Subject: Two-pole DC miniature circuit breaker, C 50 A

We build distribution boards for DC supplies in workshops and offices. Rectifiers feed the loads, so current flows one way only. We need a hand-operated two-pole miniature circuit breaker, 500,000 a year.

It carries 50 A at 440 V DC and must break 10 kA and withstand a 4 kV impulse. It must carry 56.5 A, trip within an hour at 72.5 A, and trip at once somewhere between 350 and 750 A. Both poles must open even if someone holds the handle, and the front must show the contacts' true state. Rows are packed side by side at -5 to +40 °C, so allow no more than 12 W of heat per breaker.

It hangs on a 35 x 7.5 mm rail to EN 60715 and takes two 17.5 mm modules, 35 mm in all. Our covers have a 46 mm high window, and their back lies 45 mm in front of the rail. Keep the height under 95 mm, the reach in front of the rail under 80 mm with the handle anywhere in its travel, and the mass under 300 g, because boards travel with breakers fitted.

Each pole takes, at either end, a cable of 0.75 to 35 mm² (7.9 mm across) and a comb busbar pin of 5 x 1.5 mm, 13.5 mm long, centred 17 mm in front of the rail. Our screwdrivers are set to 2.8 N m. The front must be finger safe, IP20.

Switching should take under 30 N, the handle must survive 50 N, and we expect 5,000 operations. Signalling modules must be able to couple to the trip from either side.

The works cost should stay under €7. Our shops cast, machine, mould, press, form wire, heat-treat and plate. Suppliers cover electronics, ceramics, magnets, powder metal, rubber and standard hardware.

**Design reasoning**

**What 440 V DC asks for**

Direct current has no zero crossing, so the breaker must build an arc voltage above 440 V. I take about 25 V for each short gap between steel plates, an estimate to be tested. That calls for 440 / 25 = 17.6, so 18 gaps. The poles are in series, so they share them. Eleven plates and two runners give 12 gaps a pole: 24 x 25 = 600 V. One pole alone gives 300 V, so both must open on every trip.

The other load cases are 50 A continuously within 12 W, 2.8 N m at four terminals, and 50 N on the handle.

**Fitting a pole into 17.5 mm**

| Choice | Taken | Alternative | Why it loses |
|---|---|---|---|
| Housing | two poles with the same base and cover | one 35 mm box with a middle wall | must be loaded from both faces and needs three different shells, not two |
| Arc chute | behind the coil | in line with it | adds at least the plates' 15.5 mm: 85 + 15.5 = 100.5 mm, over 95 |
| Arc drive | permanent magnet | blow-out coil | its field fades with the current, and it adds heat |
| Release | heated strip and coil | electronics | need a sensor, a supply and an actuator besides the mechanism, against a €7 aim |
| Drive | link on a releasable latch | link straight to the contact | a held handle would hold the contacts shut |

Each pole is a base and a cover parted at mid-width. Six rivets run through both poles. Their heads and the side caps lie within the 35 mm. Laps and spigots 4.5 mm high lengthen the leakage path through each seam.

**Driving the arc into the plates**

One-way current allows a magnet. Cost settles on one samarium-cobalt magnet a pole, 5 x 5 x 12.6 mm, with two steel plates that lead its field across the contact gap. Ceramic shields 2.2 mm thick keep the arc off the steel. Current runs up the left pole and down the right, so both north ends face outward. Copper runners lead the arc into plates 0.76 mm thick at 1.6 mm pitch. Gas leaves at the upper end, near the rail.

**A knee that lets go**

The handle swings 74 degrees. Its crank, 5.9 mm long, pushes a wire link onto a latch, which a trip lever props. While propped, the latch moves the contact carrier. At ON the crank stands 7 degrees past dead centre, so the handle stays up. When the trip lever turns, the latch folds and the contact opens whatever the handle does.

The open gap is 5.7 mm. One spring does two jobs. It acts in front of the carrier's axle, so it throws the contact open; once the contacts meet, it presses them together about the latch pin. Closed, it gives 5.3 N/mm x 5.0 mm = 26.5 N, and at the contacts 26.5 x 5.2 / 28.8 = about 5 N.

A pin couples the trip levers with lost motion. A heated strip need free only its own latch; that pole's opening then trips the other. The indicator flag is driven by the carrier, not the handle, so it follows the contacts.

**Two releases, little heat**

The coil has 3.5 turns of 2.8 mm wire. I estimate that the armature pulls in at 360 to 500 A. Its striker turns the trip lever, whose anvil then knocks the contact open.

The bimetal is its own heater. Over 17.5 mm between tongue and braid it has 0.25 µΩ m x 0.0175 m / 7.3 mm² = 0.6 mΩ, which makes 1.5 W at 50 A. A trapped M2 screw tilts its tab either way for calibration. The key enters through the lower busbar mouth, so no extra hole shows.

**Cable and comb pin on one screw**

An M7 x 0.75 screw draws a pressure plate and a box clamp together on a copper tongue. The cable lies in front of the tongue and the pin behind it, so neither sets the other's height. The plate opens 8.1 mm, which leaves the largest cable 0.2 mm of play, and the clamp 2.6 mm. The mouth's rear edge lies far enough back for that cable to enter in line with the jaw; 0.7 mm further forward, it would hold the cable 0.56 mm off the tongue and against the plate. A shutter follows the plate and closes the wide part of the mouth in front of the cable.

**Pieces and processes at 500,000 a year**

This volume pays for moulds and progressive dies throughout.

| Pieces | Material | Process and what it asks |
|---|---|---|
| Base, cover, handle, rail clip | PA6-GF30 V0 | injection moulding; 0.6 degree draft, openings on the seam |
| Cap, tie bar, shutter | PA6 V0 | injection moulding; snaps that can flex |
| Flag, carrier, trip pin, coil tube, striker | PBT-GF30 V0 | injection moulding; takes up little moisture, so bores keep their size |
| Trip lever | PBT-GF30 V0 with PTFE | injection moulding; the same, with less friction under the bimetal |
| Latch | PPS-GF40 | injection moulding; stiff when warm |
| Tongues, fixed contact, runner, moving contact | copper ETP | stamping; 1 mm inside bends, moving contact flat and silvered |
| Contact tip | AgSnO2 | pressed and sintered |
| Yoke, pole plate, splitter plate, calibration nut | steel DC01 | stamping, plating |
| Box clamp, pressure plate | steel DC01 | stamping, hardening, plating |
| Bimetal | bimetal strip | blanked flat |
| Coil, link, springs | enamelled copper, stainless 304, spring steel | wire forming |
| Rivet, core, armature, latch pin | C10C | cold heading |
| Terminal screw | 23MnB4 | cold heading, thread rolling, drive end hardened |
| Magnet, arc shield | SmCo, steatite | pressing and firing; plain shapes with play |
| Chute cheek | vulcanised fibre | punching |

Axles (ISO 2338, 2 mm, in a special length of 15 mm), calibration screws (ISO 4762, M2 x 3) and flat copper braid are bought.

**Loading from the open side**

1. Build the terminals, the chute, and the magnetic and thermal groups. Pin latch and moving contact to the carrier.
2. Into each base go axles, pole plate, shield, magnet and flag, then chute, mechanism and magnetic group.
3. Add trip lever, handle spring, handle, link, and the second shield and pole plate. The right pole also gets the rail clip and its spring.
4. Close the covers and calibrate.
5. Stack the poles with the trip pin between them, rivet, print each pole's arrow on the front, then snap on caps and tie bar.

**Check against the brief**

| Target | Verdict |
|---|---|
| 35 mm wide, 46 mm window, cover at 45 mm | met: 35; nose 45; shoulders at 44 |
| Height under 95, reach under 80 mm | met: 85; 57.6 + 13.6 = 71.2 at mid-swing |
| Under 300 g | met: about 230 g |
| EN 60715 rail | met: recess 35.4 mm. One clip holds an estimated 4 N along the rail, against 2.3 N of weight, so a jolt above 4 / 2.3 = 1.7 g on the road could shift it: rows need end stops or a stronger clip spring; to be tested |
| 440 V, 10 kA, 4 kV | to be tested |
| Trip limits | to be tested after calibration |
| Under 12 W | estimated 8.9 W; to be tested |
| -5 to +40 °C, packed rows | to be tested |
| Opens with handle held, both poles, true state | provided by latch, trip pin and flag; to be tested |
| Cable 0.75 to 35 mm² | to be tested. The largest cable has 8.1 - 7.9 = 0.2 mm of play in the jaw; lying on the tongue, it clears the corner of the mouth's rear edge by √(3.655² + 1.8²) - 3.95 = 0.12 mm |
| Comb pin | to be tested: 2.0 mm opening at its narrowest, under the tongue's nose, which a pin centred at 17 mm clears by only 0.04 mm. Tolerances can use that up, so the nose must curl back by less than its 60 degrees; 5.8 mm wide way |
| 2.8 N m | not shown. The screw pulls about 2.8 / (0.2 x 0.007) = 2,000 N. Over a comb pin that bends the clamp's floor to at least 2,000 x (9.6 / 4 - 5 / 8) / 2 / (8 x 1.52² / 6) = 580 MPa; untreated DC01 yields by 280. Unless hardening is shown to cover this, the floor must be thicker or of stronger steel; then to be tested |
| IP20 | to be tested; an open, empty cable mouth is the doubtful case. If the finger reaches the tongue there, the tongue must end deeper |
| Under 30 N to switch | estimated 12 N; to be tested |
| 50 N on the handle | about 10 MPa in the stems; whole load path to be tested |
| 5,000 operations | to be tested |
| Signalling from either side | a capped port on each side; coupling to be tested |
| 500,000 a year | processes chosen for it |
| €7 | not costed; shared shells, one magnet a pole and plain stampings serve it |

Three dangers remain:

- Reversed polarity drives the arc away from the plates and could start a fire, so wiring must follow the polarity. An arrow printed above each pole's handle must show its current's direction: up on the left, down on the right; it isn't in the model yet. The poles share their shells, so the moulds can't mark them.
- The bimetal meets its lever at a slant on a short arm, where friction could lock it and let cables overheat. The latch pin and the folding knee leave no room for a longer arm, so the lever is moulded in a PTFE-filled grade of PBT; first samples must settle whether the strip then frees the latch. If not, pin and knee must move to make room for that arm.
- The contacts close at the speed of the hand; there is no snap closing. Closing onto a 10 kA fault could weld them. This stays open: close-open tests must show that they part again, or a snap-closing catch must be added.

I accept this trade-off:

- The breaker is replaced, not repaired.

design.py (build123d, millimetres) builds the pieces and their assembly, and ends with product, the parts list, where each made piece names the folder of its shop programs. Its other words: bodies: what moves as one, the first standing still; joins: how the copies of a body hold; joints: a tree, each at 0 in the pose drawn; stops: copies that meet at the end of a range; loops: pins that close a linkage; followers: pushed along until they touch; springs: their two ends; order: each copy with the way it comes from, and how far; show: about six seconds of the product at work; stands: false if it is held, hung or bolted down; mounted: what a wall, door or bench holds; slings: cloth or cord fast to two bodies; yearly: how many are made in a year; spec: the ratings, loads, sizes and flows of such a product; tools: tool points with their payload. Part 1 of 2:

FILE: design.py
"""Two-pole DC miniature circuit breaker, C 50 A, for a 35 mm rail, drawn switched off.

Pole coordinates: X up from the middle of the rail, Y forward from the rail's face, Z across from the pole's seam.
Current: upper tongue, coil, fixed contact, tip, moving contact, braid, bimetal, lower tongue.
Drive: handle, link, latch (propped by the trip lever), carrier, moving contact.
"""
from contextlib import contextmanager
from functools import cache
from math import acos, asin, degrees, sqrt

from build123d import *


def polar(r, angle):
    return Vector(r, 0).rotate(Axis.Z, angle)


# Housing
PITCH, END, NOSE = 17.5, 42.5, 22.5
SHOULDER, NOSE_FACE, CROWN = 44, 57.8, 59.4
CHEEK_R, SEAL_R, PINHOLE = 7.4, 5.8, 1.4
RAIL, RAIL_SLOT, HOOK, FOOT = 17.7, 1.1, 2.4, 5.5  # foot for rail EN 60715, 35 x 7.5
WALL, RIM, REAR_WALL, COVE, DRAFT, SHUT_OFF, PLAY = 1.6, 2, 3, 0.75, 0.6, 3.5, 0.1
SIDE = PITCH / 2
FLOOR, NOSE_IN = SIDE - WALL, NOSE - RIM
WINDOW, WINDOW_W = (-12.8, -9, 55, 61), 5
PORT, PORT_D, CAP_D, RECESS = Vector(2.8, 49.5), 10.8, 11.8, 0.8
CAP_A, CAP_LEG, CAP_LEG_W, CAP_BARB = 10, 6, 2.4, 0.3
RIVETS = [(27.2, 40.5), (-27.2, 40.5), (14.4, 49.6), (23, -1), (-27.2, 23.3), (-7, 8.7)]
RIVET_HEAD, RIVET_HEAD_H, RIVET_SINK = 4.7, 0.8, 0.9
RIVET_D, RIVET_BORE, CLINCH_D, CLINCH_H = 2.5, 1.8, 3.9, 0.4
RIVET_HOLE, BOSS_D, SPIGOT_D, LAP = 2.85, 6.5, 4.55, 4.5  # laps and spigots give 6.3 of creepage through the seam

# Recesses of the side faces, as (x0, x1, y0, y1) or (middle, diameter)
SHALLOW = [(-40.8, -39.3, 28.5, 41), (-43, -39.3, 27.5, 29), (33.5, 36, -1.4, 1), (-4, -3, 40.5, 43.5), (-7.4, -6.4, 40.5, 43.5),
           (13.5, 15.5, 51, 54), (4.2, 6, 54, 56), *[(41.5, 43, y, y + 4.5) for y in (12, 20.5, 29, 37.5)]]
SHALLOW_ROUND, SEAL_RING = [((14.5, 55), 4.6), ((-22.8, 7.5), 5.2), ((-29.5, 12.9), 2.2), ((0, 3), 1.4)], (-15, 27.8)
DEEP, DEEP_BY = [(-43, -40.6, 22.5, 25), (-37.5, -29.5, 5, 7.6)], 2.2
END_NOTCH = (-43, -40.6, 6.1, 10)
DOWEL_HOLES, DOWEL_D = [at for at, _ in SHALLOW_ROUND[:2]], 3
BASE_NOTCHES, BASE_GROOVE = [(-43, -40.6, 28, 33.6), (-43, -40.6, 37.1, 41)], (-43, -42.1, 34.5, 36.2)

# Strip gauges
STRIP_T, THIN_T, PLATE_T, ARM_T = 1.21, 0.91, 0.76, 1.52
STRIP_W, BEND_R = 8, 1
LEDGE = STRIP_W / 2 + PLAY

# Terminals: cable mouth for 0.75 to 35 mm2 (7.9 across, IEC 60999-1), busbar mouth for comb pins to 5 x 1.5 x 13.5
TERMINAL, TONGUE_Y, ACCESS_D, LUG_Z, MOUTH, OPENING = 34.8, 19, 7.5, 3.1, 4.2, 8.1
BUSBAR_Y, BUSBAR_HALF, SILL_X, SILL_Y, BRIDGE_Y, CABLE_Y, SLIT_Y, SLIT_HALF = 11.4, 3.7, 40.3, 12.5, (19.2, 19.9), 28, (31, 35.7), 1.8
LIP_X, LIP_W, LIP_L, CURL_X, CURL_A = 2.7, 4.8, 1.6, 38.3, 60  # the clamp's floor and the tongue's nose curve back as lead-ins
RELIEF, SERRATION, SERRATION_DEEP, SERRATIONS, FLOOR_SERRATIONS = 1.6, (0.5, 4.8), 0.2, (31.8, 34.2, 36.6), (-2.4, 0.5)
SCREW_D, SCREW_PITCH, SCREW_L, SCREW_CHAMFER = 7, 0.75, 12.6, 0.3  # it lies 2.9 deep; the test finger of IEC 60529 enters 2.6
CROSS_L, CROSS_W, CROSS_DEPTH = 4.8, 1.1, 3.2  # cross recess of size 2 with straight walls
BOX_W, BOX_EAR, BOX_T, BOX_HALF, BOX_R, BOX_LAP, BOX_LIFT = 8, 9, 1.52, 5.56, 0.8, 1.56, 2.6
SWIVEL_D, SWIVEL_BORE, SWIVEL_L, FLARE = 3.4, 2.5, 0.7, 0.4
PRESSURE_W, FLAP_X, FLAP_TOP, COMB_HALF = 8.6, 5.1, 35.5, 2.9
SHUTTER_W, SHUTTER_H, SHUTTER_T, STUB_D, STUB_Y, STUB_Z = 9.8, 11.8, 0.9, 1.5, 33, 2.2
JAW_BACK, JAW_FRONT, SCREW_TRAVEL = TONGUE_Y - STRIP_T / 2, TONGUE_Y + STRIP_T / 2, OPENING + BOX_LIFT
PRESSURE_Y, SCREW_Y, COMB_Y = JAW_FRONT + OPENING + PLATE_T / 2, JAW_FRONT + OPENING + PLATE_T, JAW_BACK - BOX_LIFT
BOX_FLOOR, BOX_TOP, SHUTTER_X = COMB_Y - BOX_T / 2, SCREW_Y + PLAY + BOX_T / 2, FLAP_X + PLATE_T / 2
BAY_IN, BAY_OUT = TERMINAL - BOX_W / 2 - 0.25, TERMINAL + BOX_W / 2 + 0.25
BAY_WALL, BAY_BACK, RISER_X = 29.3, 10.1, 27.6

# Handles and tie bar
HANDLE, DRUM_R, HANDLE_W, SWING = Vector(0, 57.6), 5, 10.2, 74
BAR_L, BAR_T, BAR_FROM, BAR_TO, BAR_SNAPS, SNAP_L, BAR_SLIT = 31.4, 6.4, 8.6, 13.6, (-11.2, 8.2), 4.6, 4.7
STEM_T, STEM_L, POCKET, BARB, BARB_H = 3.8, 11.8, 7.5, 0.4, 1

# Switching mechanism; at ON the crank stands 7 degrees past dead centre
PIVOT, AXLE_D, AXLE_L, AXLE_Z, BORE, HUB_D, HUB_Z = Vector(-9, 40), 2, 15, -7.8, 2.2, 4.2, 5.4
CRANK_R, CRANK_A = 5.9, 276
LINK_D, LINK_Z, LINK_LEG, LINK_BEND = 1.5, 6.2, 4.8, 1.5
LATCH_R, LATCH_A, KNEE_R, KNEE_A, TAIL, CATCH = 13.2, 104, 3.8, -28, 9, 0.7  # the link always passes 1.4 or more beside the latch pin
PIN_D, PIN_SHANK, PIN_L, PIN_HEAD, PIN_HEAD_H, PIN_BORE, GRIP = 2.2, 1.6, 10, 3.6, 0.7, 2.35, 0.02
CARRIER_W, CARRIER_Z, ARM_Z, LEVER_Z, LEVER_T = 5.4, -3.4, 0.9, 2.6, 2
PEG_D, STOP_R, STOP_A, ANCHOR_R, ANCHOR_A, POST_R, POST_A = 2, 9, 44, 5.7, 192, 4, 20
COUPLING_R, COUPLING_A, COUPLING_D, COUPLING_BODY, COLLAR, COUPLING_TOP, LOST_MOTION = 13.3, 26.5, 1.4, 2, 2.8, 6, 0.95
ANVIL, ANVIL_W, HAMMER_FACE, FEELER = polar(8.2, -89), 2.6, 0.85, (polar(5.8, 178), polar(9.9, 124.5))
FEELER_W, FEELER_Z = 1.7, (4.9, 6.4)  # the end of the arm for the bimetal passes over the folded latch
RESET_A = 4  # the latch's tail pushes the trip lever so far aside as it resets
SPRING_Y = 5.1  # line of the contact spring, in front of the pivot
BUFFER = (-17.7, -15.3, 24, 33)  # rib that the opening contact lands on
TOUCH_A, ON_A, WIPE_A, TRIP_A, FOLD_A = 18.3, 24.6, 6.5, 19.5, 71  # carrier at first touch; travel of carrier, contact, trip lever, latch
CRANK, LATCH_AT, KNEE = polar(CRANK_R, CRANK_A), polar(LATCH_R, LATCH_A), polar(KNEE_R, KNEE_A)
COUPLING, ANCHOR, PIN_Z = polar(COUPLING_R, COUPLING_A), polar(ANCHOR_R, ANCHOR_A), LEVER_Z + LEVER_T + PLAY
LINK, SPRING_SEAT = PIVOT + LATCH_AT + KNEE - HANDLE - CRANK, Vector(-NOSE_IN, PIVOT.Y + SPRING_Y)
PROP_A = LATCH_A - degrees(asin(TAIL / LATCH_R))  # the latch's tail presses straight at the pivot

# Flag: it slides along the front wall, and its sizes count from the pivot
FLAG_A, FLAG_HALF, FLAG_Y, FLAG_T, FLAG_NOTCH, FORK_Y, FORK_W, FLAG_PEG = 7, 5.75, 16.2, 0.9, 4, 6.1, 3.5, 8
FLAG_AT, FLAG_TRAVEL = Pos(PIVOT) * Rot(Z=FLAG_A), polar(FLAG_PEG, ON_A).Y

# Magnetic release and fixed contact
COIL_Y, COIL_R, COIL_WIRE, COIL_PITCH, COIL_TURNS = 32.5, 5, 2.8, 3.2, 3.5
COIL_LEG, COIL_BEND, COIL_TAIL = 6.7, 4.2, 6
YOKE_X, YOKE_L, YOKE_Y, TUBE_D, TUBE_BORE = 1.8, 15.3, 39.9, 7, 5.3  # leaves 5.5 of air to the open contact
IRON_D, CORE_L, CORE_WELL, WELL_D, CORE_BORE = 5, 6.3, 4.8, 3.1, 1.7
STUD_D, STAKE_D, STAKE_H = 3, 3.9, 0.3
AIR_GAP, STROKE, ARMATURE_L, STRIKER_D, STRIKER_L, STRIKER_HEAD, DIMPLE_D, DIMPLE = 2.7, 2.6, 9, 1.4, 15, 1, 2, 0.8
FIXED_X, TIP_Y, TIP_W, TIP_T = -1.2, 21.5, 4, 1
WING, UPPER_WING, FIXED_WING = 2.4, 7, 3.4  # pads that the coil's ends are welded on
ARMATURE_X, YOKE_LEGS = YOKE_X + CORE_L + AIR_GAP, (YOKE_X - STRIP_T / 2, YOKE_X + YOKE_L + STRIP_T / 2)
COIL_X, ARMATURE_END = YOKE_X + COIL_PITCH / 2, ARMATURE_X + ARMATURE_L

# Thermal release; bimetal of 0.25 microohm m and 14 ppm/K, which takes 1.5 W at 50 A and stands 0.3 off the lever when cold
TAB_X, TAB_TOP, BIMETAL_Y, BIMETAL_L, BIMETAL_BEND, FINGER_L, FINGER_W = -20.1, 15, 8.5, 37.8, 2.6, 5.8, 2.6
TAB_Z, PRONG_Z, FORK_X = -1.4, (-5.6, -2.6), -24.6  # the tongue forks into a tab for the bimetal and a prong for the arc runner
CAL_Y, CAL_D, CAL_L, CAL_HEAD, CAL_HEAD_H, CAL_KEY, KEY_HOLE = 13.5, 2, 3, 3.8, 2, 1.5, 2  # calibration screw, ISO 4762
NUT, NUT_T, BRAID_T, BRAID_W = 4.6, 3.04, 2, 4
CAL_X, NUT_X = STRIP_T / 2 - RISER_X + CAL_HEAD_H, TAB_X - STRIP_T / 2 - NUT_T
RUNNER_Z, RUNNER_NECK = TAB_Z - 0.5, (-17.5, -15)  # the runner's end steps aside, clear of the bimetal
BIMETAL_X = TAB_X + STRIP_T / 2 + THIN_T  # its face toward the contacts

# Arc chute and blow-out magnet
PLATES, PLATE_PITCH, PLATE_L, PLATE_HALF, PLATE_TAB, TAB_FROM_END = 11, 1.6, 15.5, 5.7, 4, 5.5
CHUTE_X, CHUTE_Y, CHEEK_L, CHEEK_T, RUNNER_Y, RUNNER_END = 21, 13.25, 18.4, 1, (3.55, 23.1), 22.6
MAGNET, MAGNET_AT, POLE_PLATE, POLE_CORNER, SHIELD, SHIELD_T = 5, Vector(-16.8, 3.2), (19.8, 18), 5, (22, 20.3), 2.2
MAGNET_L, FIRED_PLAY = 2 * (FLOOR - PLATE_T - PLAY), 0.25

# Rail clip
CLIP_HALF, LOOP_Y, LOOP_L, LOOP_R, EYE_HALF, EYE_Y, EYE_END = 4.9, (-4.9, 4.8), 3.8, 2.5, 3.1, -3.4, -36
CLIP_EAR, EAR_Y, EAR_L, CLIP_BAY, BAY_ROOF, GUIDE_Y, GUIDE_Z = 6.4, 1.8, 2.5, -31.8, 8.5, (5.1, 6.1), 3.5
CLIP_T, CLIP_STOP, CLIP_SEAT, CLIP_SPRING_Y, CLIP_ROOF, CLIP_TRAVEL = 1.6, -19.5, -30.5, 3.55, 7.2, 2.6
CLIP_REACH, CATCH_HALF, CATCH_BACK, CATCH_HEEL, WEDGE = 2.4, 3, -5, -23.5, polar(2.4, 166)

# Compression springs as wire, outside diameter, active coils, free and fitted length
CONTACT_SPRING = (0.7, 4.4, 9, 15, 12.6)
STRIKER_SPRING = (0.3, 2.9, 8, 9.6, CORE_WELL + AIR_GAP - STRIKER_HEAD)
CLIP_SPRING = (0.45, 3, 10, 11.3, 9.2)


def between_pegs(wire, radius, whole_turns, fixed, moving):
    """Sizes of a torsion spring whose legs bear on two pegs (distance, angle, diameter), and the angle where its coils begin."""
    leans = [degrees(acos((radius + (wire + d) / 2) / r)) for r, _, d in (fixed, moving)]
    start, end = fixed[1] - leans[0], moving[1] + leans[1]
    legs = [round(polar(peg[0], lean).Y + 1, 1) for peg, lean in zip((fixed, moving), leans)]
    return (wire, radius, whole_turns + round(start - end) % 360 / 360, round(1.1 * wire, 2), *legs), start


# Torsion springs as wire, coil radius, turns, pitch, fixed leg and moving leg
HANDLE_SPRING = (0.4, 2.7, 7.75, 0.44, 9.5, 4)
TRIP_SPRING, TRIP_SPRING_A = between_pegs(0.35, 2.5, 5, (ANCHOR_R, ANCHOR_A, PEG_D), (STOP_R, STOP_A, PEG_D))
LATCH_SPRING, LATCH_SPRING_A = between_pegs(0.3, 2.45, 3, (POST_R, POST_A, PEG_D), (KNEE_R, KNEE_A, LINK_D))

# Middle lines of the bent strips
PAD_Y, RUNNER_X, BRAID_X = COIL_Y - COIL_BEND - (COIL_WIRE + STRIP_T) / 2, BIMETAL_X - THIN_T / 2, BIMETAL_X + BRAID_T / 2
FIXED_PAD_X, FIXED_PAD_Y = COIL_X + COIL_WIRE / 2, COIL_Y - COIL_LEG - STRIP_T / 2
FOOT_Y = CLIP_ROOF + STRIP_T / 2 + GRIP
UPPER_TONGUE = [(CURL_X, TONGUE_Y), (RISER_X, TONGUE_Y), (RISER_X, PAD_Y), (18, PAD_Y)]
LOWER_TONGUE = [(-CURL_X, TONGUE_Y), (-RISER_X, TONGUE_Y), (-RISER_X, FOOT_Y), (TAB_X, FOOT_Y), (TAB_X, TAB_TOP)]
FIXED_CONTACT = [(RUNNER_END, RUNNER_Y[1]), (4.8, RUNNER_Y[1]), (FIXED_X, 14.2), (FIXED_X, FIXED_PAD_Y), (FIXED_PAD_X, FIXED_PAD_Y)]
RUNNER = [(RUNNER_END, RUNNER_Y[0]), (4.5, RUNNER_Y[0]), (-7.1, 14), (RUNNER_X, 14), (RUNNER_X, 9.8)]
YOKE = [(YOKE_LEGS[0], COIL_Y - STRIP_W / 2), (YOKE_LEGS[0], YOKE_Y), (YOKE_LEGS[1], YOKE_Y), (YOKE_LEGS[1], COIL_Y - STRIP_W / 2)]
BOX = [(4.2, BOX_TOP), (-BOX_HALF, BOX_TOP), (-BOX_HALF, BOX_FLOOR), (BOX_HALF, BOX_FLOOR), (BOX_HALF, BOX_TOP + BOX_LAP), (-5, BOX_TOP + BOX_LAP)]
PRESSURE_PLATE = [(-BOX_W / 2, PRESSURE_Y), (FLAP_X, PRESSURE_Y), (FLAP_X, FLAP_TOP)]
BRAID = [(BRAID_X, 36.5), (BRAID_X, 32.5), (-16.6, 25), (-11.9, 25), (-11.9, 29.5)]

# Inside of each shell, as (x0, x1, y0, y1)
RIBS = [(YOKE_X - 3, YOKE_LEGS[0] - 0.7, 35.5, 38.8), (7, ARMATURE_END + WALL, YOKE_Y + 0.7, 42.4),  # yoke pocket
        (YOKE_LEGS[1] + 0.7, ARMATURE_END, 36, 41), (ARMATURE_END, ARMATURE_END + WALL, 30.5, 41),  # armature's stop
        (FIXED_PAD_X + PLAY, 8, 23.8, 25.6),  # backs the fixed contact
        (31, 32.4, -3.8, 6), (36.5, 37.9, 1.5, 11),  # baffles in the gas duct
        *[(CHUTE_X + 0.2, RUNNER_END, y, y + 1.5) for y in (4.1, 9.7, 15.3, 20.9)]]  # vent bars, which also hold the runners' ends
VENT_WALL = [(7, 24.7), (26, 24.7), (26, 15.6), (29.6, 15.6)]
LEDGES = [(CHUTE_X + PLAY, RUNNER_END + 0.2, 2, 24.5), (7, 8.4, 39.3, 41.5), (26, 30, 22, 23.4), (-29, -26, 15, 16.4)]
# Their draft wedges the lower tongue's loop, and they trap the calibration screw's head, so that no load on the terminal reaches the bimetal
SEATS = [(-BAY_IN, -RISER_X - STRIP_T / 2, 9.6, 16.5), (STRIP_T / 2 - RISER_X, NUT_X - 0.3, 9.6, 16.5),
         (-25.9, NUT_X - 0.3, FOOT_Y + STRIP_T / 2 + GRIP, 10)]
LAPS = [(CLIP_STOP, 23, 1.1, 2), (21, 23, 0.1, 2), (CLIP_STOP, CLIP_STOP + 0.9, 2, 6.2), (CLIP_BAY, CLIP_STOP, 5.3, 6.2),
        (CLIP_BAY, CLIP_BAY + 0.9, 6.2, 10.8), (NOSE_IN, NOSE_IN + 0.9, 43, 54)]
NOSE_LAP = [(-26, 42), (-NOSE_IN, 42), (-NOSE_IN, 56), (WINDOW[0], 56.95), (WINDOW[0], 57.8), (-20.9, 56.8), (-21.4, 56.3), (-21.4, 42.9), (-26, 42.9)]

UPRIGHT = (Align.CENTER, Align.CENTER, Align.MIN)


def level(z):
    return Plane.XY.offset(z)


def rect(x0, x1, y0, y1, grow=0, mode=Mode.ADD):
    with Locations(((x0 + x1) / 2, (y0 + y1) / 2)):
        Rectangle(abs(x1 - x0) + 2 * grow, abs(y1 - y0) + 2 * grow, mode=mode)


def discs(d, *centres, mode=Mode.ADD):
    with Locations(*centres):
        Circle(d / 2, mode=mode)


def bars(width, *points):
    """Round-ended bars from each point to the next."""
    for a, b in zip(points, points[1:]):
        SlotCenterPoint((Vector(a) + Vector(b)) / 2, b, width)


@contextmanager
def drafted(z, amount, mode=Mode.ADD, both=False, angle=DRAFT):
    """A sketch at height z that is extruded along Z, its walls leaning in by the draft."""
    with BuildSketch(level(z), mode=Mode.PRIVATE) as sketch:
        yield sketch
    for height in (amount, -amount) if both else (amount,):
        prisms = [Solid.extrude(face, (0, 0, height)) for face in sketch.sketch.faces()]
        add([p.draft(p.faces().filter_by(Plane.XY, reverse=True), Plane((0, 0, z), z_dir=(0, 0, height)), angle) for p in prisms], mode=mode)


def strip(path, t=STRIP_T, width=STRIP_W, radius=BEND_R):
    """A strip bent along its middle line, its width along Z."""
    with BuildPart() as part:
        with BuildLine() as middle:
            FilletPolyline(*path, radius=radius + t / 2)
        with BuildSketch(Plane(path[0], x_dir=(0, 0, 1), z_dir=Vector(path[1]) - Vector(path[0]))):
            Rectangle(width, t)
        sweep(path=middle.line)
    return part.part


@cache
def envelope(base):
    """Half a pole, solid, drafted from the seam."""
    with BuildPart() as part:
        with drafted(0, -SIDE) as side:
            Polygon((-END, -FOOT), (-35.8, -FOOT), (-32.4, -RAIL_SLOT), (-RAIL, -RAIL_SLOT), (-RAIL, 0), (RAIL, 0), (RAIL, -RAIL_SLOT),
                    (RAIL - HOOK, -1.8), (RAIL - HOOK, -FOOT), (27, -FOOT), (END, -3.8), (END, SHOULDER), (NOSE, SHOULDER), (NOSE, NOSE_FACE),
                    (6, CROWN), (-6, CROWN), (-15.7, 58.7), (-16.1, 58.3), (-NOSE, NOSE_FACE), (-NOSE, SHOULDER), (-END, SHOULDER), align=None)
            fillet([v for v in side.vertices() if abs(v.X) > END - 1 and v.Y > -5 or abs(v.X) > NOSE - 1 and v.Y > 50], RIM)
            discs(2 * CHEEK_R, HANDLE)
        with BuildSketch(Plane.YZ):  # the cheek beside the handle leans in
            Polygon((CROWN + PLAY, -SIDE), (CROWN + 7, -SIDE), (CROWN + 7, 0.5 - SIDE), align=None)
        extrude(amount=CHEEK_R + 1, both=True, mode=Mode.SUBTRACT)
        with BuildSketch(level(-SIDE)):
            discs(RIVET_HEAD + 0.5, *RIVETS)
        extrude(amount=RIVET_SINK, mode=Mode.SUBTRACT)
        with BuildSketch(level(-SIDE)):  # cap's seat with its pry notch, and the recesses for accessories
            discs(5, SEAL_RING)
            discs(3, SEAL_RING, mode=Mode.SUBTRACT)
            for at, d in [(PORT + polar(CAP_BARB / 2, CAP_A), CAP_D + CAP_BARB + PLAY), *SHALLOW_ROUND]:
                discs(d, at)
            for recess in SHALLOW:
                rect(*recess)
        extrude(amount=RECESS, mode=Mode.SUBTRACT)
        with drafted(-SIDE, DEEP_BY, Mode.SUBTRACT):
            for recess in DEEP + BASE_NOTCHES * base:
                rect(*recess)
            discs(DOWEL_D, *DOWEL_HOLES)
        with drafted(-SIDE, SIDE, Mode.SUBTRACT):
            rect(*END_NOTCH)
    return part.part


def coves(floor):
    """Fillets between the floor and its long walls and ribs, except where pole plate and flag lie in the corner."""
    with BuildSketch() as section:
        rect(-0.2, COVE, -0.2, COVE)
        discs(2 * COVE + PLAY, (COVE, COVE), mode=Mode.SUBTRACT)
    runs = []
    for edge in floor.edges().filter_by(GeomType.LINE).filter_by(lambda e: e.length > 3):
        start, along = edge @ 0, edge % 0
        if not floor.is_inside(edge.center() + along.rotate(Axis.Z, 90) * PLAY):
            start, along = edge @ 1, -along
        runs.append(Solid.extrude(Plane(start, x_dir=along.rotate(Axis.Z, 90), z_dir=along) * section.face(), along * edge.length))
    with BuildPart() as part:
        add(runs)
        with BuildSketch(level(-SIDE)):
            with Locations(MAGNET_AT):
                rect(0, POLE_PLATE[0], 0, POLE_PLATE[1], grow=COVE)
            with Locations(FLAG_AT):
                rect(-FLAG_HALF - FLAG_TRAVEL, FLAG_HALF, FLAG_Y, FLAG_Y + FLAG_T, grow=COVE)
        extrude(amount=SIDE, mode=Mode.SUBTRACT)
    return part.part


def shell(base):
    """What base and cover share, lying as the base does."""
    with BuildPart() as part:
        add(envelope(base))
        with drafted(0, -FLOOR, Mode.SUBTRACT) as room:
            Polygon((-17, REAR_WALL), (RAIL + RIM, REAR_WALL), (RAIL + RIM, RIM - FOOT), (27, RIM - FOOT), (END - RIM, -2), (END - RIM, BAY_BACK),
                    (BAY_OUT, BAY_BACK), (BAY_OUT, SHOULDER - RIM), (NOSE_IN, SHOULDER - RIM), (NOSE_IN, 56), (4, CROWN - RIM), (-4, 58),
                    (-NOSE_IN, 56), (-NOSE_IN, SHOULDER - RIM), (-BAY_OUT, SHOULDER - RIM), (-BAY_OUT, BUSBAR_Y), (-BAY_WALL, BUSBAR_Y),
                    (-BAY_WALL, CLIP_ROOF), (-17, CLIP_ROOF), align=None)
            fillet([v for v in room.vertices() if (v.X > 10 or v.Y < 10) and not 10 < v.Y < 12], 0.6)
            discs(2 * (CHEEK_R - RIM), HANDLE)
            discs(4.4, HANDLE + polar(CRANK_R, CRANK_A - SWING))
            for wall in [(BAY_WALL, END, BAY_BACK, BUSBAR_Y), (RAIL, 24.2, 0, REAR_WALL), *SEATS]:
                rect(*wall, mode=Mode.SUBTRACT)
            for s in (1, -1):  # walls of the terminal bays, which wedge the tongue
                rect(s * BAY_WALL, s * BAY_IN, 11, JAW_BACK, mode=Mode.SUBTRACT)
                rect(s * BAY_WALL, s * BAY_IN, JAW_FRONT, SHOULDER, mode=Mode.SUBTRACT)
                rect(s * (BAY_WALL - 0.5), s * BAY_IN, SCREW_Y - 1, SHOULDER, mode=Mode.SUBTRACT)
                rect(s * (BAY_IN - (BOX_EAR - BOX_W) / 2), s * TERMINAL, SCREW_Y, BOX_TOP + BOX_LAP + BOX_LIFT + 1)
        with drafted(-FLOOR, FLOOR):  # ribs and bosses up to the seam
            for rib in RIBS:
                rect(*rib)
            bars(1.8, *VENT_WALL)
            discs(BOSS_D, *RIVETS)
        add(coves(part.faces().filter_by_position(Axis.Z, -FLOOR - PLAY, PLAY - FLOOR).sort_by(SortBy.AREA)[-1]))
        with drafted(-FLOOR, FLOOR - LEDGE):  # ledges under the strips and box clamps
            for ledge in LEDGES:
                rect(*ledge)
            for s in (1, -1):
                rect(s * (BAY_IN - 0.5), s * (BAY_OUT + 0.5), BUSBAR_Y - 0.5, BOX_FLOOR - BOX_T / 2)
        with drafted(-FLOOR, FLOOR - LUG_Z):  # lugs that keep the screws deep in their wells
            for x in (TERMINAL, -TERMINAL):
                rect(x - 1, x + 1, SCREW_Y + SCREW_L + PLAY / 2, SHOULDER - 1)
        with drafted(-FLOOR, CAP_LEG - WALL):  # post for the cap's leg, whose cheeks keep the cap from turning
            with Locations(Pos(PORT) * Rot(Z=CAP_A) * Pos(PORT_D / 2 - CAP_BARB, 0)):
                rect(-0.7, 1.4, -CAP_LEG_W, CAP_LEG_W)
                rect(-1, 0, -CAP_LEG_W / 2 - PLAY, CAP_LEG_W / 2 + PLAY, mode=Mode.SUBTRACT)
        with drafted(-FLOOR, WALL):  # pads behind the dowel holes
            discs(DOWEL_D + RIM, *DOWEL_HOLES)
        with drafted(-SIDE, DEEP_BY, Mode.SUBTRACT):
            discs(DOWEL_D, *DOWEL_HOLES)
        with BuildSketch(level(-FLOOR)):  # guides that keep the box clamps from turning
            for x in (TERMINAL - 2.4, TERMINAL + 2.4, 2.4 - TERMINAL, -2.4 - TERMINAL):
                bars(1.2, (x, BOX_FLOOR - 1), (x, BOX_TOP + 3))
        extrude(amount=FLOOR - BOX_HALF - BOX_T / 2 - 2 * PLAY)
        with BuildSketch(level(-FLOOR)):  # axle bosses
            discs(HUB_D, HANDLE, PIVOT)
        extrude(amount=FLOOR - HUB_Z - PLAY)
        with drafted(0, -HANDLE_W / 2 - 2 * PLAY, Mode.SUBTRACT):  # handle slot, whose ends are the handle's stops
            with Locations(HANDLE):
                foot, tip = polar(STEM_T / 2, -SWING / 2), polar(STEM_T / 2, -SWING / 2) + polar(STEM_L, 90 - SWING / 2)
                Polygon(foot, tip, (-tip.X, tip.Y), (-foot.X, foot.Y), align=None)
        for s in (1, -1):
            with BuildSketch(Plane.YZ.offset(s * (BAY_OUT - 0.5))):  # bridge and cable mouth
                Polygon((JAW_BACK - 0.2, 0), (JAW_BACK, -SLIT_HALF), (BRIDGE_Y[1], -SLIT_HALF), (BRIDGE_Y[1] + 1.3, -MOUTH), (CABLE_Y, -MOUTH),
                        (SLIT_Y[0], -SLIT_HALF), (SLIT_Y[1] - 0.1, -SLIT_HALF), (SLIT_Y[1], 0), align=None)
            extrude(amount=s * 5, mode=Mode.SUBTRACT)
            with drafted(0, -BUSBAR_HALF, Mode.SUBTRACT, angle=SHUT_OFF):  # busbar mouth, open right into the clamp's bay
                rect(s * (BAY_OUT - 0.5), s * (END + 1), BUSBAR_Y, BRIDGE_Y[0])
                if not base:
                    rect(s * SILL_X, s * (END + 1), BUSBAR_Y, SILL_Y, mode=Mode.SUBTRACT)
            nose = JAW_BACK - STRIP_T + polar(STRIP_T, CURL_A).X
            with drafted(0, -LEDGE, Mode.SUBTRACT):  # room for the tongue's nose
                rect(s * (BAY_OUT - 0.5), s * (END - RIM + PLAY), nose - 0.05, TONGUE_Y)
            with drafted(-LEDGE, LEDGE - COMB_HALF):  # ledge that carries it, beside the busbar's pin
                rect(s * BAY_OUT, s * (END - RIM), nose - 1.2, nose)
            with drafted(0, -COMB_HALF, Mode.SUBTRACT):  # way for the pin's tip
                rect(s * RISER_X, s * TERMINAL, COMB_Y, TONGUE_Y)
            with drafted(0, -SHUTTER_W / 2 - 2 * PLAY, Mode.SUBTRACT):  # way for the shutter
                rect(s * (BAY_OUT - 0.5), s * (TERMINAL + SHUTTER_X + SHUTTER_T + 0.15), JAW_BACK - 0.03, SCREW_Y + SHUTTER_H)
        with BuildSketch(Plane.XZ.offset(-SHOULDER)):  # screwdriver wells
            discs(ACCESS_D, (TERMINAL, 0), (-TERMINAL, 0))
        extrude(amount=RIM + 0.1, mode=Mode.SUBTRACT)
        for d, to in ((KEY_HOLE, -TERMINAL), (CAL_HEAD + 0.3, CAL_X + PLAY / 2), (CAL_D + 0.3, TAB_X)):  # calibration key, screw's head and shank
            with BuildSketch(Plane.YZ.offset(-RISER_X)):
                discs(d, (CAL_Y, 0))
            extrude(amount=to + RISER_X, mode=Mode.SUBTRACT)
        with drafted(0, -MOUTH, Mode.SUBTRACT, angle=SHUT_OFF):  # gas vent
            rect(END - RIM - 1, END + 1, 1.5, 10)
        with drafted(0, -GUIDE_Z, Mode.SUBTRACT):  # way for a screwdriver to the clip's eye
            rect(-END - 1, CLIP_BAY, 0, BAY_ROOF)
        with drafted(0, -CLIP_HALF - 0.3, Mode.SUBTRACT):  # bay, coring behind its guides, groove and spring chamber of the rail clip
            rect(-END - 1, CLIP_BAY, -FOOT - 1, GUIDE_Y[0])
            rect(END_NOTCH[1] + WALL, CLIP_BAY, GUIDE_Y[1], BAY_ROOF)
            rect(CLIP_BAY, CLIP_STOP, 0, CLIP_T + 0.4)
            rect(CLIP_SEAT, CLIP_STOP, 0, 5.3)
        with drafted(0, -CLIP_EAR - 0.4, Mode.SUBTRACT):  # notch for the clip's ear
            rect(-END - 1, LOOP_L - END, EAR_Y - 0.3, GUIDE_Y[0])
        with drafted(-CLIP_HALF - 0.3, CLIP_HALF - CLIP_SPRING[1] / 2):
            rect(CLIP_SEAT - 0.5, CLIP_STOP + 0.5, 3, 4.1)
        with drafted(0, -FLOOR, Mode.SUBTRACT):  # coring of the foot
            rect(1 - END, -37, 1 - FOOT, -2.7)
            rect(1 - END, -35, -1.7, 0.6)
        with drafted(0, -CATCH_HALF - 0.3, Mode.SUBTRACT):  # way for the catch, whose end stops the clip
            rect(CATCH_HEEL - CLIP_TRAVEL, -RAIL + 0.5, -RAIL_SLOT - 1, 0.15)
        with BuildSketch(level(-SIDE)):  # sight hole of the axle, hole for a sealing wire
            discs(PINHOLE, HANDLE, HANDLE + (0, SEAL_R))
        extrude(amount=SIDE, mode=Mode.SUBTRACT)
        with BuildSketch(level(-SIDE)):  # port for the common trip pin
            discs(PORT_D, PORT)
            discs(COUPLING_BODY + 0.5, PIVOT + polar(COUPLING_R, COUPLING_A - RESET_A))
        extrude(amount=WALL, mode=Mode.SUBTRACT)
    return part.part


def laps(grow=0):
    with BuildSketch(mode=Mode.PRIVATE) as flat:
        Polygon(*NOSE_LAP, align=None)
        for lap in LAPS:
            rect(*lap)
        if grow:
            offset(amount=grow, kind=Kind.INTERSECTION)
    return flat.sketch


def axle_seats(base):
    """The axles are pressed into the base; the cover's bores are coned to find them."""
    with BuildPart(mode=Mode.PRIVATE) as part:
        with Locations(HANDLE, PIVOT), Locations((0, 0, AXLE_Z if base else HUB_Z + PLAY)):
            if base:
                Cylinder((AXLE_D - GRIP) / 2, 3, align=UPRIGHT)
            else:
                Cylinder((AXLE_D + PLAY) / 2, AXLE_Z + AXLE_L - HUB_Z + PLAY, align=UPRIGHT)
                Cone(1.6, AXLE_D / 2, 0.6, align=UPRIGHT)
    return part.part


def make_base():
    with BuildPart() as part:
        add(shell(True))
        with drafted(0, LAP):  # laps and spigots, which locate the cover and lengthen the creepage
            add(laps())
            discs(SPIGOT_D, *RIVETS)
        with drafted(LAP, -LAP - SIDE, Mode.SUBTRACT):
            discs(RIVET_HOLE, *RIVETS)
        add(axle_seats(True), mode=Mode.SUBTRACT)
        with BuildSketch(level(-FLOOR)):  # peg for the handle spring
            wire, radius, *_, leg, _ = HANDLE_SPRING
            discs(PEG_D, HANDLE + (leg - 1, -radius - (wire + PEG_D) / 2))
        extrude(amount=2.5)
        with drafted(-FLOOR, FLOOR + 0.5):
            rect(*BUFFER)
        with drafted(-FLOOR, FLOOR - CONTACT_SPRING[1] / 2 - 2 * PLAY), Locations(SPRING_SEAT):  # seat of the contact spring
            rect(-0.5, 0.9, -1.2, 1.2)
        with drafted(-FLOOR, FLOOR + 1.5):  # cheeks that hold it until the cover is on
            with Locations(SPRING_SEAT), GridLocations(0, CONTACT_SPRING[1] + 1.5, 1, 2):
                rect(-0.5, 0.9, -0.6, 0.6)
        with drafted(-FLOOR, FLOOR - HUB_Z - 0.3), Locations(FLAG_AT):  # track of the flag's fork
            rect(-FLAG_TRAVEL - FORK_W - 1, FORK_W + 1, FORK_Y - 1.3, FORK_Y - PLAY)
        with drafted(0, -WINDOW_W, Mode.SUBTRACT):  # flag window
            rect(*WINDOW)
        with drafted(0, -FLOOR, Mode.SUBTRACT):  # groove for a bottom-fitting accessory
            rect(*BASE_GROOVE)
    return part.part


def make_cover():
    with BuildPart() as part:
        add(shell(False).mirror(Plane.XY))
        with drafted(0, LAP + 2 * PLAY, Mode.SUBTRACT):
            add(laps(grow=0.15))
            discs(SPIGOT_D + 2 * PLAY, *RIVETS)
        with drafted(0, SIDE, Mode.SUBTRACT):
            discs(RIVET_HOLE, *RIVETS)
        add(axle_seats(False), mode=Mode.SUBTRACT)
        with drafted(FLOOR, 1.7 - FLOOR), Locations(SPRING_SEAT):  # closes the contact spring's seat, beyond the bimetal's end
            rect(0.15, 1.1, 1.5, 2.9)
        with drafted(FLOOR, -1.2), Locations(FLAG_AT):  # track of the flag's edge
            rect(-10, 1, FLAG_Y - 1.2, FLAG_Y - PLAY)
        with drafted(0, -SLIT_HALF):  # the sills of the busbar mouths reach across the seam
            for s in (1, -1):
                rect(s * SILL_X, s * END, BUSBAR_Y + 2 * PLAY, SILL_Y)
    return part.part


def make_cap():
    """Origin on its outer face. The stiff toe shifts it aside on its way in; the long leg springs it back and snaps over its post."""
    toe, leg = 0.05 - PORT_D / 2, PORT_D / 2 - CAP_BARB
    with BuildPart() as part:
        with BuildSketch():
            Circle(CAP_D / 2)
        extrude(amount=RECESS)
        with drafted(RECESS, CAP_LEG + 1.2 - RECESS):
            rect(leg - 0.85, leg, -CAP_LEG_W / 2, CAP_LEG_W / 2)
        with BuildSketch(Plane.XZ):
            Polygon((toe, RECESS), (toe + 0.9, RECESS), (toe + 0.9, WALL + 0.9), (toe, WALL + 0.9), (-PORT_D / 2 - CAP_BARB, WALL + 0.3),
                    (-PORT_D / 2 - CAP_BARB, WALL), (toe, WALL), align=None)
            with Locations((leg - PLAY, CAP_LEG)):
                Polygon((0, -PLAY), (CAP_BARB + 0.15, 0.2), (CAP_BARB + 0.15, 0.4), (0, 1.2), align=None)
        extrude(amount=CAP_LEG_W / 2 - PLAY, both=True)
    return part.part


def make_rivet(clinched=True):
    """Semi-tubular; origin under the head. The blank's hollow tail has the volume of the clinch."""
    grip, tail = 2 * (PITCH - RIVET_SINK), CLINCH_D if clinched else RIVET_D
    end = -grip - CLINCH_H * (CLINCH_D ** 2 - RIVET_BORE ** 2) / (tail ** 2 - RIVET_BORE ** 2)
    with BuildPart() as part:
        with BuildSketch(Plane.XZ) as half:
            rect(0, RIVET_HEAD / 2, 0, RIVET_HEAD_H)
            fillet(half.vertices().group_by(Axis.Y)[-1].sort_by(Axis.X)[-1], 0.4)
            rect(0, RIVET_D / 2, -grip, 0)
            rect(0, tail / 2, end, -grip)
            rect(0, RIVET_BORE / 2, end, 0.5 - grip, mode=Mode.SUBTRACT)
        revolve(axis=Axis.Z)
    return part.part


def spring_pocket():
    """The handle spring's room in the drum, round the hub."""
    with BuildPart() as part:
        with drafted(-HANDLE_W / 2, POCKET):
            Circle(HANDLE_SPRING[1] + 0.65)
        with drafted(POCKET - HANDLE_W / 2, -POCKET, Mode.SUBTRACT):
            Circle(HUB_D / 2)
    return part.part


def make_handle():
    """Origin on its axle, lying at OFF."""
    wire, radius = HANDLE_SPRING[:2]
    with BuildPart() as part:
        with BuildSketch(mode=Mode.PRIVATE) as stem:
            rect(-STEM_T / 2, STEM_T / 2, 0, STEM_L)
            chamfer(stem.vertices().group_by(Axis.Y)[-1], 0.6)
            for s in (1, -1):  # grooves for the tie bar's barbs
                rect(s * (STEM_T / 2 - BARB - PLAY), s * STEM_T, BAR_FROM - PLAY, BAR_FROM + BARB_H, mode=Mode.SUBTRACT)
        for s in (1, -1):
            with drafted(ARM_Z, s * HANDLE_W / 2 - ARM_Z):
                add(stem.sketch, rotation=SWING / 2)
                Circle(DRUM_R)
                if s > 0:  # the crank passes beside the flag
                    bars(3.5, (0, 0), CRANK)
        add(spring_pocket(), mode=Mode.SUBTRACT)
        with BuildSketch(level(-HANDLE_W / 2)):  # slot for the spring's leg
            rect(radius + wire / 2 - 1, radius + wire / 2, -DRUM_R - 1, -1)
        extrude(amount=2.4, mode=Mode.SUBTRACT)
        with BuildSketch():
            Circle((AXLE_D + PLAY) / 2)
            discs(LINK_D + 0.2, CRANK)
        extrude(amount=HANDLE_W, both=True, mode=Mode.SUBTRACT)
    return part.part


def bar_pockets():
    """A pocket for each handle, coring between them, and a relief behind each barb."""
    with BuildPart() as part:
        with drafted(BAR_FROM, STEM_L - BAR_FROM):
            with Locations((-SIDE, 0), (SIDE, 0)):
                Rectangle(HANDLE_W + 0.3, STEM_T + PLAY)
            Rectangle(4.4, STEM_T + PLAY)
        chamfer(part.edges().group_by(Axis.Z)[-1].filter_by(Axis.X), 0.5)
        with drafted(BAR_FROM, 1.5):
            for x in BAR_SNAPS:
                for s in (1, -1):
                    rect(x - SNAP_L / 2, x + SNAP_L / 2, s * (BAR_T / 2 - BARB), s * BAR_T)
    return part.part


def bar_windows():
    """One over each barb."""
    with BuildPart() as part:
        with drafted(BAR_TO, BAR_FROM + BARB_H - BAR_TO, angle=SHUT_OFF):
            for x in BAR_SNAPS:
                for s in (1, -1):
                    rect(x - SNAP_L / 2, x + SNAP_L / 2, s * 0.6, s * (STEM_T / 2 + BARB))
    return part.part


def make_tie_bar():
    """Along X, open toward -Z; origin on the handles' axle."""
    half = (STEM_T + PLAY) / 2
    with BuildPart() as part:
        with drafted(BAR_FROM, BAR_TO - BAR_FROM):
            Rectangle(BAR_L, BAR_T)
            rect(BAR_L / 2 - 0.8, BAR_L, -half, half, mode=Mode.SUBTRACT)  # notch for an accessory's lever
        fillet([edge for edge in part.edges().group_by(Axis.Z)[-1] if edge.length > BAR_T], 2.2)
        add([bar_pockets(), bar_windows()], mode=Mode.SUBTRACT)
        with BuildSketch(level(BAR_TO)):  # slits beside the notch
            for s in (1, -1):
                rect(BAR_L / 2 - BAR_SLIT, BAR_L / 2, s * 0.8, s * (half - PLAY))
        extrude(amount=-0.4, mode=Mode.SUBTRACT)
        for x in BAR_SNAPS:
            with BuildSketch(Plane.YZ.offset(x)):  # barbs
                Polygon((half, BAR_FROM), (half, BAR_FROM + BARB_H), (STEM_T / 2 - BARB, BAR_FROM + BARB_H), (STEM_T / 2 - BARB, BAR_FROM + 0.7), align=None)
                mirror(about=Plane.YZ)
            extrude(amount=SNAP_L / 2 - 0.3, both=True)
    return part.part


def make_link():
    """From the handle's crank, at the origin, to the latch's knee."""
    with BuildPart() as part:
        with BuildLine() as path:
            FilletPolyline((0, 0, LINK_Z - LINK_LEG), (0, 0, LINK_Z), (LINK.length, 0, LINK_Z), (LINK.length, 0, LINK_Z - LINK_LEG), radius=LINK_BEND)
        with BuildSketch(level(LINK_Z - LINK_LEG)):
            Circle(LINK_D / 2)
        sweep(path=path.line)
    return part.part


def make_latch():
    """Origin on its pin, tail along X. With the link it forms a knee that folds once the tail loses its prop."""
    knee, tip = polar(KNEE_R, KNEE_A - PROP_A + 90), TAIL + CATCH / 2
    with BuildPart() as part:
        with BuildSketch(level(LEVER_Z)):
            bars(3.4, (0, 0), knee)
            Polygon((KNEE_R, -1.2), (tip - 1.8, 0), (tip, 0), (tip - 0.1, 0.7), (tip - 0.7, 1.4), (KNEE_R, 1.7), align=None)
            discs(LINK_D + 0.2, knee, mode=Mode.SUBTRACT)
        extrude(amount=LEVER_T)
        with drafted(LEVER_Z + LEVER_T, ARM_Z - LEVER_Z - LEVER_T):
            Circle(HUB_D / 2)
        Hole(PIN_BORE / 2)
    return part.part


def make_latch_pin():
    """Origin under the head. Its shoulder lands on the carrier, which leaves latch and contact their end play."""
    with BuildPart() as part:
        with BuildSketch(Plane.XZ):
            rect(0, PIN_HEAD / 2, 0, PIN_HEAD_H)
            rect(0, PIN_D / 2, -PIN_Z - ARM_Z, 0)
            rect(0, PIN_SHANK / 2, -PIN_L, 0)
        revolve(axis=Axis.Z)
        rims = part.edges().filter_by(GeomType.CIRCLE).sort_by(Axis.Z)
        chamfer([rims[0], rims[-1]], 0.25)
    return part.part


def make_carrier():
    """Origin on the pivot, lying at OFF."""
    post, slot = LATCH_AT + polar(POST_R, POST_A), [polar(STOP_R, STOP_A - a) for a in (1, TRIP_A - 1)]
    with BuildPart() as part:
        with BuildSketch(level(-HUB_Z)):
            bars(CARRIER_W, (0, 0), LATCH_AT)
            bars(4.4, (0, 0), *slot, (0, 0))
            bars(3, (0, 0), ANCHOR)
            bars(2.4, LATCH_AT * 0.8, post, LATCH_AT)
            Polygon((0, 0), slot[0], polar(STOP_R, LATCH_A), align=None)
            SlotArc(Edge.make_circle(STOP_R, start_angle=STOP_A + 1 - TRIP_A, end_angle=STOP_A - 1), PEG_D + 0.3, mode=Mode.SUBTRACT)  # stops the trip lever
        extrude(amount=CARRIER_Z + HUB_Z)
        with BuildSketch(level(CARRIER_Z)):
            discs(HUB_D, (0, 0), LATCH_AT)
            discs(PEG_D, ANCHOR)
        extrude(amount=-ARM_Z - CARRIER_Z)
        with drafted(-HUB_Z, HUB_Z + 0.25 - FLOOR):  # peg that drives the flag
            discs(PEG_D, polar(FLAG_PEG, 90 + FLAG_A))
        with drafted(-HUB_Z, HUB_Z + LEVER_Z + LEVER_T):  # post: the latch's rest, and anchor of its spring
            discs(PEG_D + 0.14, post)
        Hole((AXLE_D + PLAY) / 2)
        with Locations(LATCH_AT):
            Hole((PIN_SHANK - GRIP) / 2)
    return part.part


def make_flag():
    """Origin on the pivot. It shuts the window in every position, and shows its upper half, printed red, at ON."""
    edge = FLOOR - PLAY
    with BuildPart() as part:
        with BuildSketch(Plane.XZ.offset(-FLAG_Y)):
            Rectangle(2 * FLAG_HALF, 2 * edge)
            rect(FLAG_NOTCH, FLAG_HALF, ARM_Z - 0.4, edge, mode=Mode.SUBTRACT)  # way for the crank
        extrude(amount=-FLAG_T)
        for s in (1, -1):
            with BuildSketch(Plane.XZ.offset(-FLAG_Y)):  # fork for the carrier's peg
                rect(s * PEG_D / 2, s * (PEG_D / 2 + FORK_W), -edge, -HUB_Z - 0.3)
            extrude(amount=FLAG_Y - FORK_Y, taper=DRAFT)
    return part.part


def make_trip_lever():
    """Origin on the pivot, lying at OFF. Striker or bimetal turns it clockwise, and its prop leaves the latch; then its anvil knocks the contact open."""
    peg, slot = polar(STOP_R, STOP_A), [COUPLING + polar(LOST_MOTION, COUPLING_A + a) for a in (90, -90)]
    with BuildPart() as part:
        with BuildSketch(level(LEVER_Z)):
            bars(3.8, (0, 0), COUPLING)
            bars(3.2, *slot)
            bars(2.6, (0, 0), peg)
            bars(ANVIL_W, (0, 0), ANVIL)
            bars(FEELER_W + 0.7, (0, 0), FEELER[0])
            with Locations(Rot(Z=PROP_A - 90) * Pos(-CATCH / 2, 0)):
                Rectangle(2.6, sqrt(LATCH_R ** 2 - TAIL ** 2) - PLAY / 2, align=Align.MIN)
        extrude(amount=LEVER_T)
        with BuildSketch(level(LEVER_Z)):
            Circle(HUB_D / 2 + 0.2)
        extrude(amount=HUB_Z - LEVER_Z)
        with BuildSketch(level(LEVER_Z + LEVER_T)):
            discs(3.6, COUPLING)
        extrude(amount=COUPLING_TOP - LEVER_Z - LEVER_T)
        with BuildSketch(level(FEELER_Z[1])):
            discs(FEELER_W + 0.5, FEELER[0])
        extrude(amount=LEVER_Z - FEELER_Z[1])
        with BuildSketch(level(FEELER_Z[1])):
            bars(FEELER_W, *FEELER)
        extrude(amount=FEELER_Z[0] - FEELER_Z[1])
        for d, at, z in ((HUB_D, (0, 0), ARM_Z), (ANVIL_W - 0.2, ANVIL, -1.2), (PEG_D + PLAY, peg, 0.4 - HUB_Z)):  # hub, anvil, stop peg
            with drafted(LEVER_Z, z - LEVER_Z):
                discs(d, at)
        with BuildSketch(level(LEVER_Z)):  # slot for the neighbour's trip pin
            bars(3.2, *slot)
            SlotCenterPoint(COUPLING, slot[0], COUPLING_D + 2 * PLAY, mode=Mode.SUBTRACT)
        extrude(amount=-LEVER_T)
        Hole(BORE / 2)
        with BuildSketch(level(LEVER_Z)):
            discs(COUPLING_BODY - GRIP, COUPLING)
        extrude(amount=COUPLING_TOP, mode=Mode.SUBTRACT)
    return part.part


def make_trip_pin():
    """Pressed into the left trip lever, with lost motion in the right one: a bimetal frees its own latch, and that pole's opening trips the other."""
    nose = PITCH + LEVER_Z - LEVER_T - 0.2
    with BuildPart() as part:
        with BuildSketch(Plane.XZ):
            rect(0, COUPLING_BODY / 2, LEVER_Z + 0.2, nose)
            rect(0, COUPLING_D / 2, nose, nose + LEVER_T)
            for z in (COUPLING_TOP, nose - 0.8):  # collars keep it between the levers
                rect(0, COLLAR / 2, z, z + 0.8)
        revolve(axis=Axis.Z)
        rims = part.edges().filter_by(GeomType.CIRCLE).sort_by(Axis.Z)
        chamfer([rims[0], rims[-1]], 0.2)
    return part.part


def make_moving_contact():
    """Origin on the pivot, lying at OFF. It hangs on the latch pin; the slot round the axle gives the overtravel."""
    seat, way = CONTACT_SPRING[4] - NOSE_IN - PIVOT.X, LATCH_A - 90
    face, mid = FIXED_X - STRIP_T / 2 - TIP_T - PIVOT.X, TIP_Y - PIVOT.Y
    with BuildPart() as part:
        with BuildSketch() as flat:
            with Locations(Rot(Z=-TOUCH_A)):  # contact arm, arcing horn and face for the anvil, sized where they meet the tip
                Polygon((-2.7, 1.6), (-4.1, -8), (-1.8, -14.5), (1.2, -19), (1.5, -23), (3.7, -23), (face, mid - 1.4), (face, mid + 1.4),
                        (HAMMER_FACE, -10), (HAMMER_FACE, -6), (3.95, -1.8), (3.95, 1.6), (0, 2.4), align=None)
            Polygon((seat, 0), (4.1, 0), (4.6, 7), (4.4, 10.4), (-1, 13.4), (-4, 10.8), (seat, SPRING_Y + 3.2), align=None)
            rect(seat - 1.8, seat, SPRING_Y - 1.15, SPRING_Y + 1.15)  # spigot for the spring
            fillet([v for v in flat.vertices() if v.Y < -4], 1)
            rect(-10, BUFFER[1] - PIVOT.X - 0.05, -20, 0, mode=Mode.SUBTRACT)  # flat for the buffer
            discs(5.2, LATCH_AT)
            discs(PIN_BORE, LATCH_AT, mode=Mode.SUBTRACT)
            SlotCenterPoint(polar(0.8, way), polar(1.5, way), BORE, mode=Mode.SUBTRACT)
        extrude(amount=ARM_T / 2, both=True)
    return part.part


def make_fixed_contact():
    """Carries the tip, and hooks back as the front arc runner."""
    x, y = FIXED_CONTACT[-1]
    with BuildPart() as part:
        add(strip(FIXED_CONTACT))
        with BuildSketch(level(STRIP_W / 2)):
            rect(x - FIXED_WING, x, y - STRIP_T / 2, y + STRIP_T / 2)
        extrude(amount=WING)
    return part.part


def make_contact_tip():
    with BuildPart() as part:
        with BuildSketch():
            RectangleRounded(TIP_W, TIP_W, 0.5)
        extrude(amount=TIP_T)
    return part.part


def jaw_strip(path):
    """A strip whose jaw is serrated for the cable, and ends in a nose that curls back."""
    with BuildPart() as part:
        add(strip(path))
        x, y = path[0]
        side = x / CURL_X
        revolve(part.faces().sort_by_distance((x, y))[0], Axis((x, JAW_BACK - STRIP_T), (0, 0, -side)), CURL_A)
        with BuildSketch(Plane.XZ.offset(-JAW_FRONT)), Locations([(side * at, 0) for at in SERRATIONS]):
            Rectangle(*SERRATION)
        extrude(amount=SERRATION_DEEP, mode=Mode.SUBTRACT)
    return part.part


def make_upper_tongue():
    x, y = UPPER_TONGUE[-1]
    with BuildPart() as part:
        add(jaw_strip(UPPER_TONGUE))
        with BuildSketch(level(-STRIP_W / 2)):
            rect(x, x + UPPER_WING, y - STRIP_T / 2, y + STRIP_T / 2)
        extrude(amount=-WING)
    return part.part


def make_lower_tongue():
    """The nut is brazed behind the bimetal's tab, so the trapped screw tilts it both ways; the arc runner's prong stays still."""
    with BuildPart() as part:
        add(jaw_strip(LOWER_TONGUE))
        with Locations((0, 0, sum(PRONG_Z) / 2)):
            add(strip([(FORK_X - 1, FOOT_Y), *LOWER_TONGUE[-2:]], width=PRONG_Z[1] - PRONG_Z[0]))
        with BuildSketch(Plane.XZ), Locations((0, (TAB_Z + PRONG_Z[1]) / 2)):
            bars(TAB_Z - PRONG_Z[1], (FORK_X + 1, 0), (0, 0))
        extrude(amount=-TAB_TOP, mode=Mode.SUBTRACT)
        with BuildSketch(Plane.YZ.offset(-RISER_X)):  # the key comes in through the busbar mouth, behind the shut clamp
            discs(KEY_HOLE, (CAL_Y, 0))
        extrude(amount=STRIP_T, both=True, mode=Mode.SUBTRACT)
    return part.part

def make_calibration_nut():
    with BuildPart() as part:
        with BuildSketch():
            RectangleRounded(NUT, NUT, NUT_T / 2)
        extrude(amount=NUT_T)
        Hole(CAL_D / 2)
    return part.part


def make_arc_runner():
    with BuildPart() as part:
        add(strip(RUNNER, THIN_T))
        with Locations((0, 0, sum(PRONG_Z) / 2)):
            add(strip([(RUNNER_NECK[1], RUNNER[-2][1]), *RUNNER[-2:]], THIN_T, PRONG_Z[1] - PRONG_Z[0]))
        with BuildSketch(level(RUNNER_Z)):
            rect(TAB_X, RUNNER_NECK[0], 0, TAB_TOP)
        extrude(amount=STRIP_W, mode=Mode.SUBTRACT)
    return part.part


def make_braid():
    return strip(BRAID, BRAID_T, BRAID_W, 1.3)


def make_bimetal():
    """Flat, foot at the origin; the finger passes beside the contact spring."""
    with BuildPart() as part:
        with BuildSketch() as flat:
            Polygon((0, 0), (BIMETAL_L - FINGER_L - 2, 0), (BIMETAL_L - FINGER_L + 1, STRIP_W - FINGER_W), (BIMETAL_L, STRIP_W - FINGER_W),
                    (BIMETAL_L, STRIP_W), (0, STRIP_W), align=None)
            fillet(flat.vertices(), 0.5)
        extrude(amount=THIN_T)
    return part.part


def make_coil():
    """Origin on its axis, X, at the first turn."""
    length = COIL_TURNS * COIL_PITCH
    with BuildPart() as part:
        with BuildLine() as path:
            Line((0, -COIL_LEG, COIL_R), (0, 0, COIL_R))
            add(Edge.make_helix(COIL_PITCH, length, COIL_R, lefthand=True).moved(Location(Plane((0, 0, 0), x_dir=(0, 0, 1), z_dir=(1, 0, 0)))))
            bend = TangentArc((length, 0, -COIL_R), (length + COIL_BEND, -COIL_BEND, -COIL_R), tangent=(0, -1, 0))
            Line(bend @ 1, bend @ 1 + (COIL_TAIL, 0, 0))
        with BuildSketch(Plane((0, -COIL_LEG, COIL_R), z_dir=(0, 1, 0))):
            Circle(COIL_WIRE / 2)
        sweep(path=path.line)
    return part.part


def make_yoke():
    with BuildPart() as part:
        add(strip(YOKE))
        with BuildSketch(Plane.YZ):  # round ends
            rect(COIL_Y - STRIP_W, COIL_Y, -STRIP_W, STRIP_W)
            discs(STRIP_W, (COIL_Y, 0), mode=Mode.SUBTRACT)
            discs(STUD_D + PLAY, (COIL_Y, 0))
        extrude(amount=2 * YOKE_L, both=True, mode=Mode.SUBTRACT)
        with BuildSketch(Plane.YZ.offset(ARMATURE_X)):
            discs(TUBE_BORE, (COIL_Y, 0))
        extrude(amount=2 * YOKE_L, mode=Mode.SUBTRACT)
    return part.part


def make_coil_tube():
    with BuildPart() as part:
        with BuildSketch(Plane.XZ):  # the bore is drafted from both ends
            length, bore = YOKE_L - PLAY, TUBE_BORE / 2
            Polygon((bore, 0), (TUBE_D / 2, 0), (TUBE_D / 2, length), (bore, length), (bore - 0.07, length / 2), align=None)
        revolve(axis=Axis.Z)
    return part.part
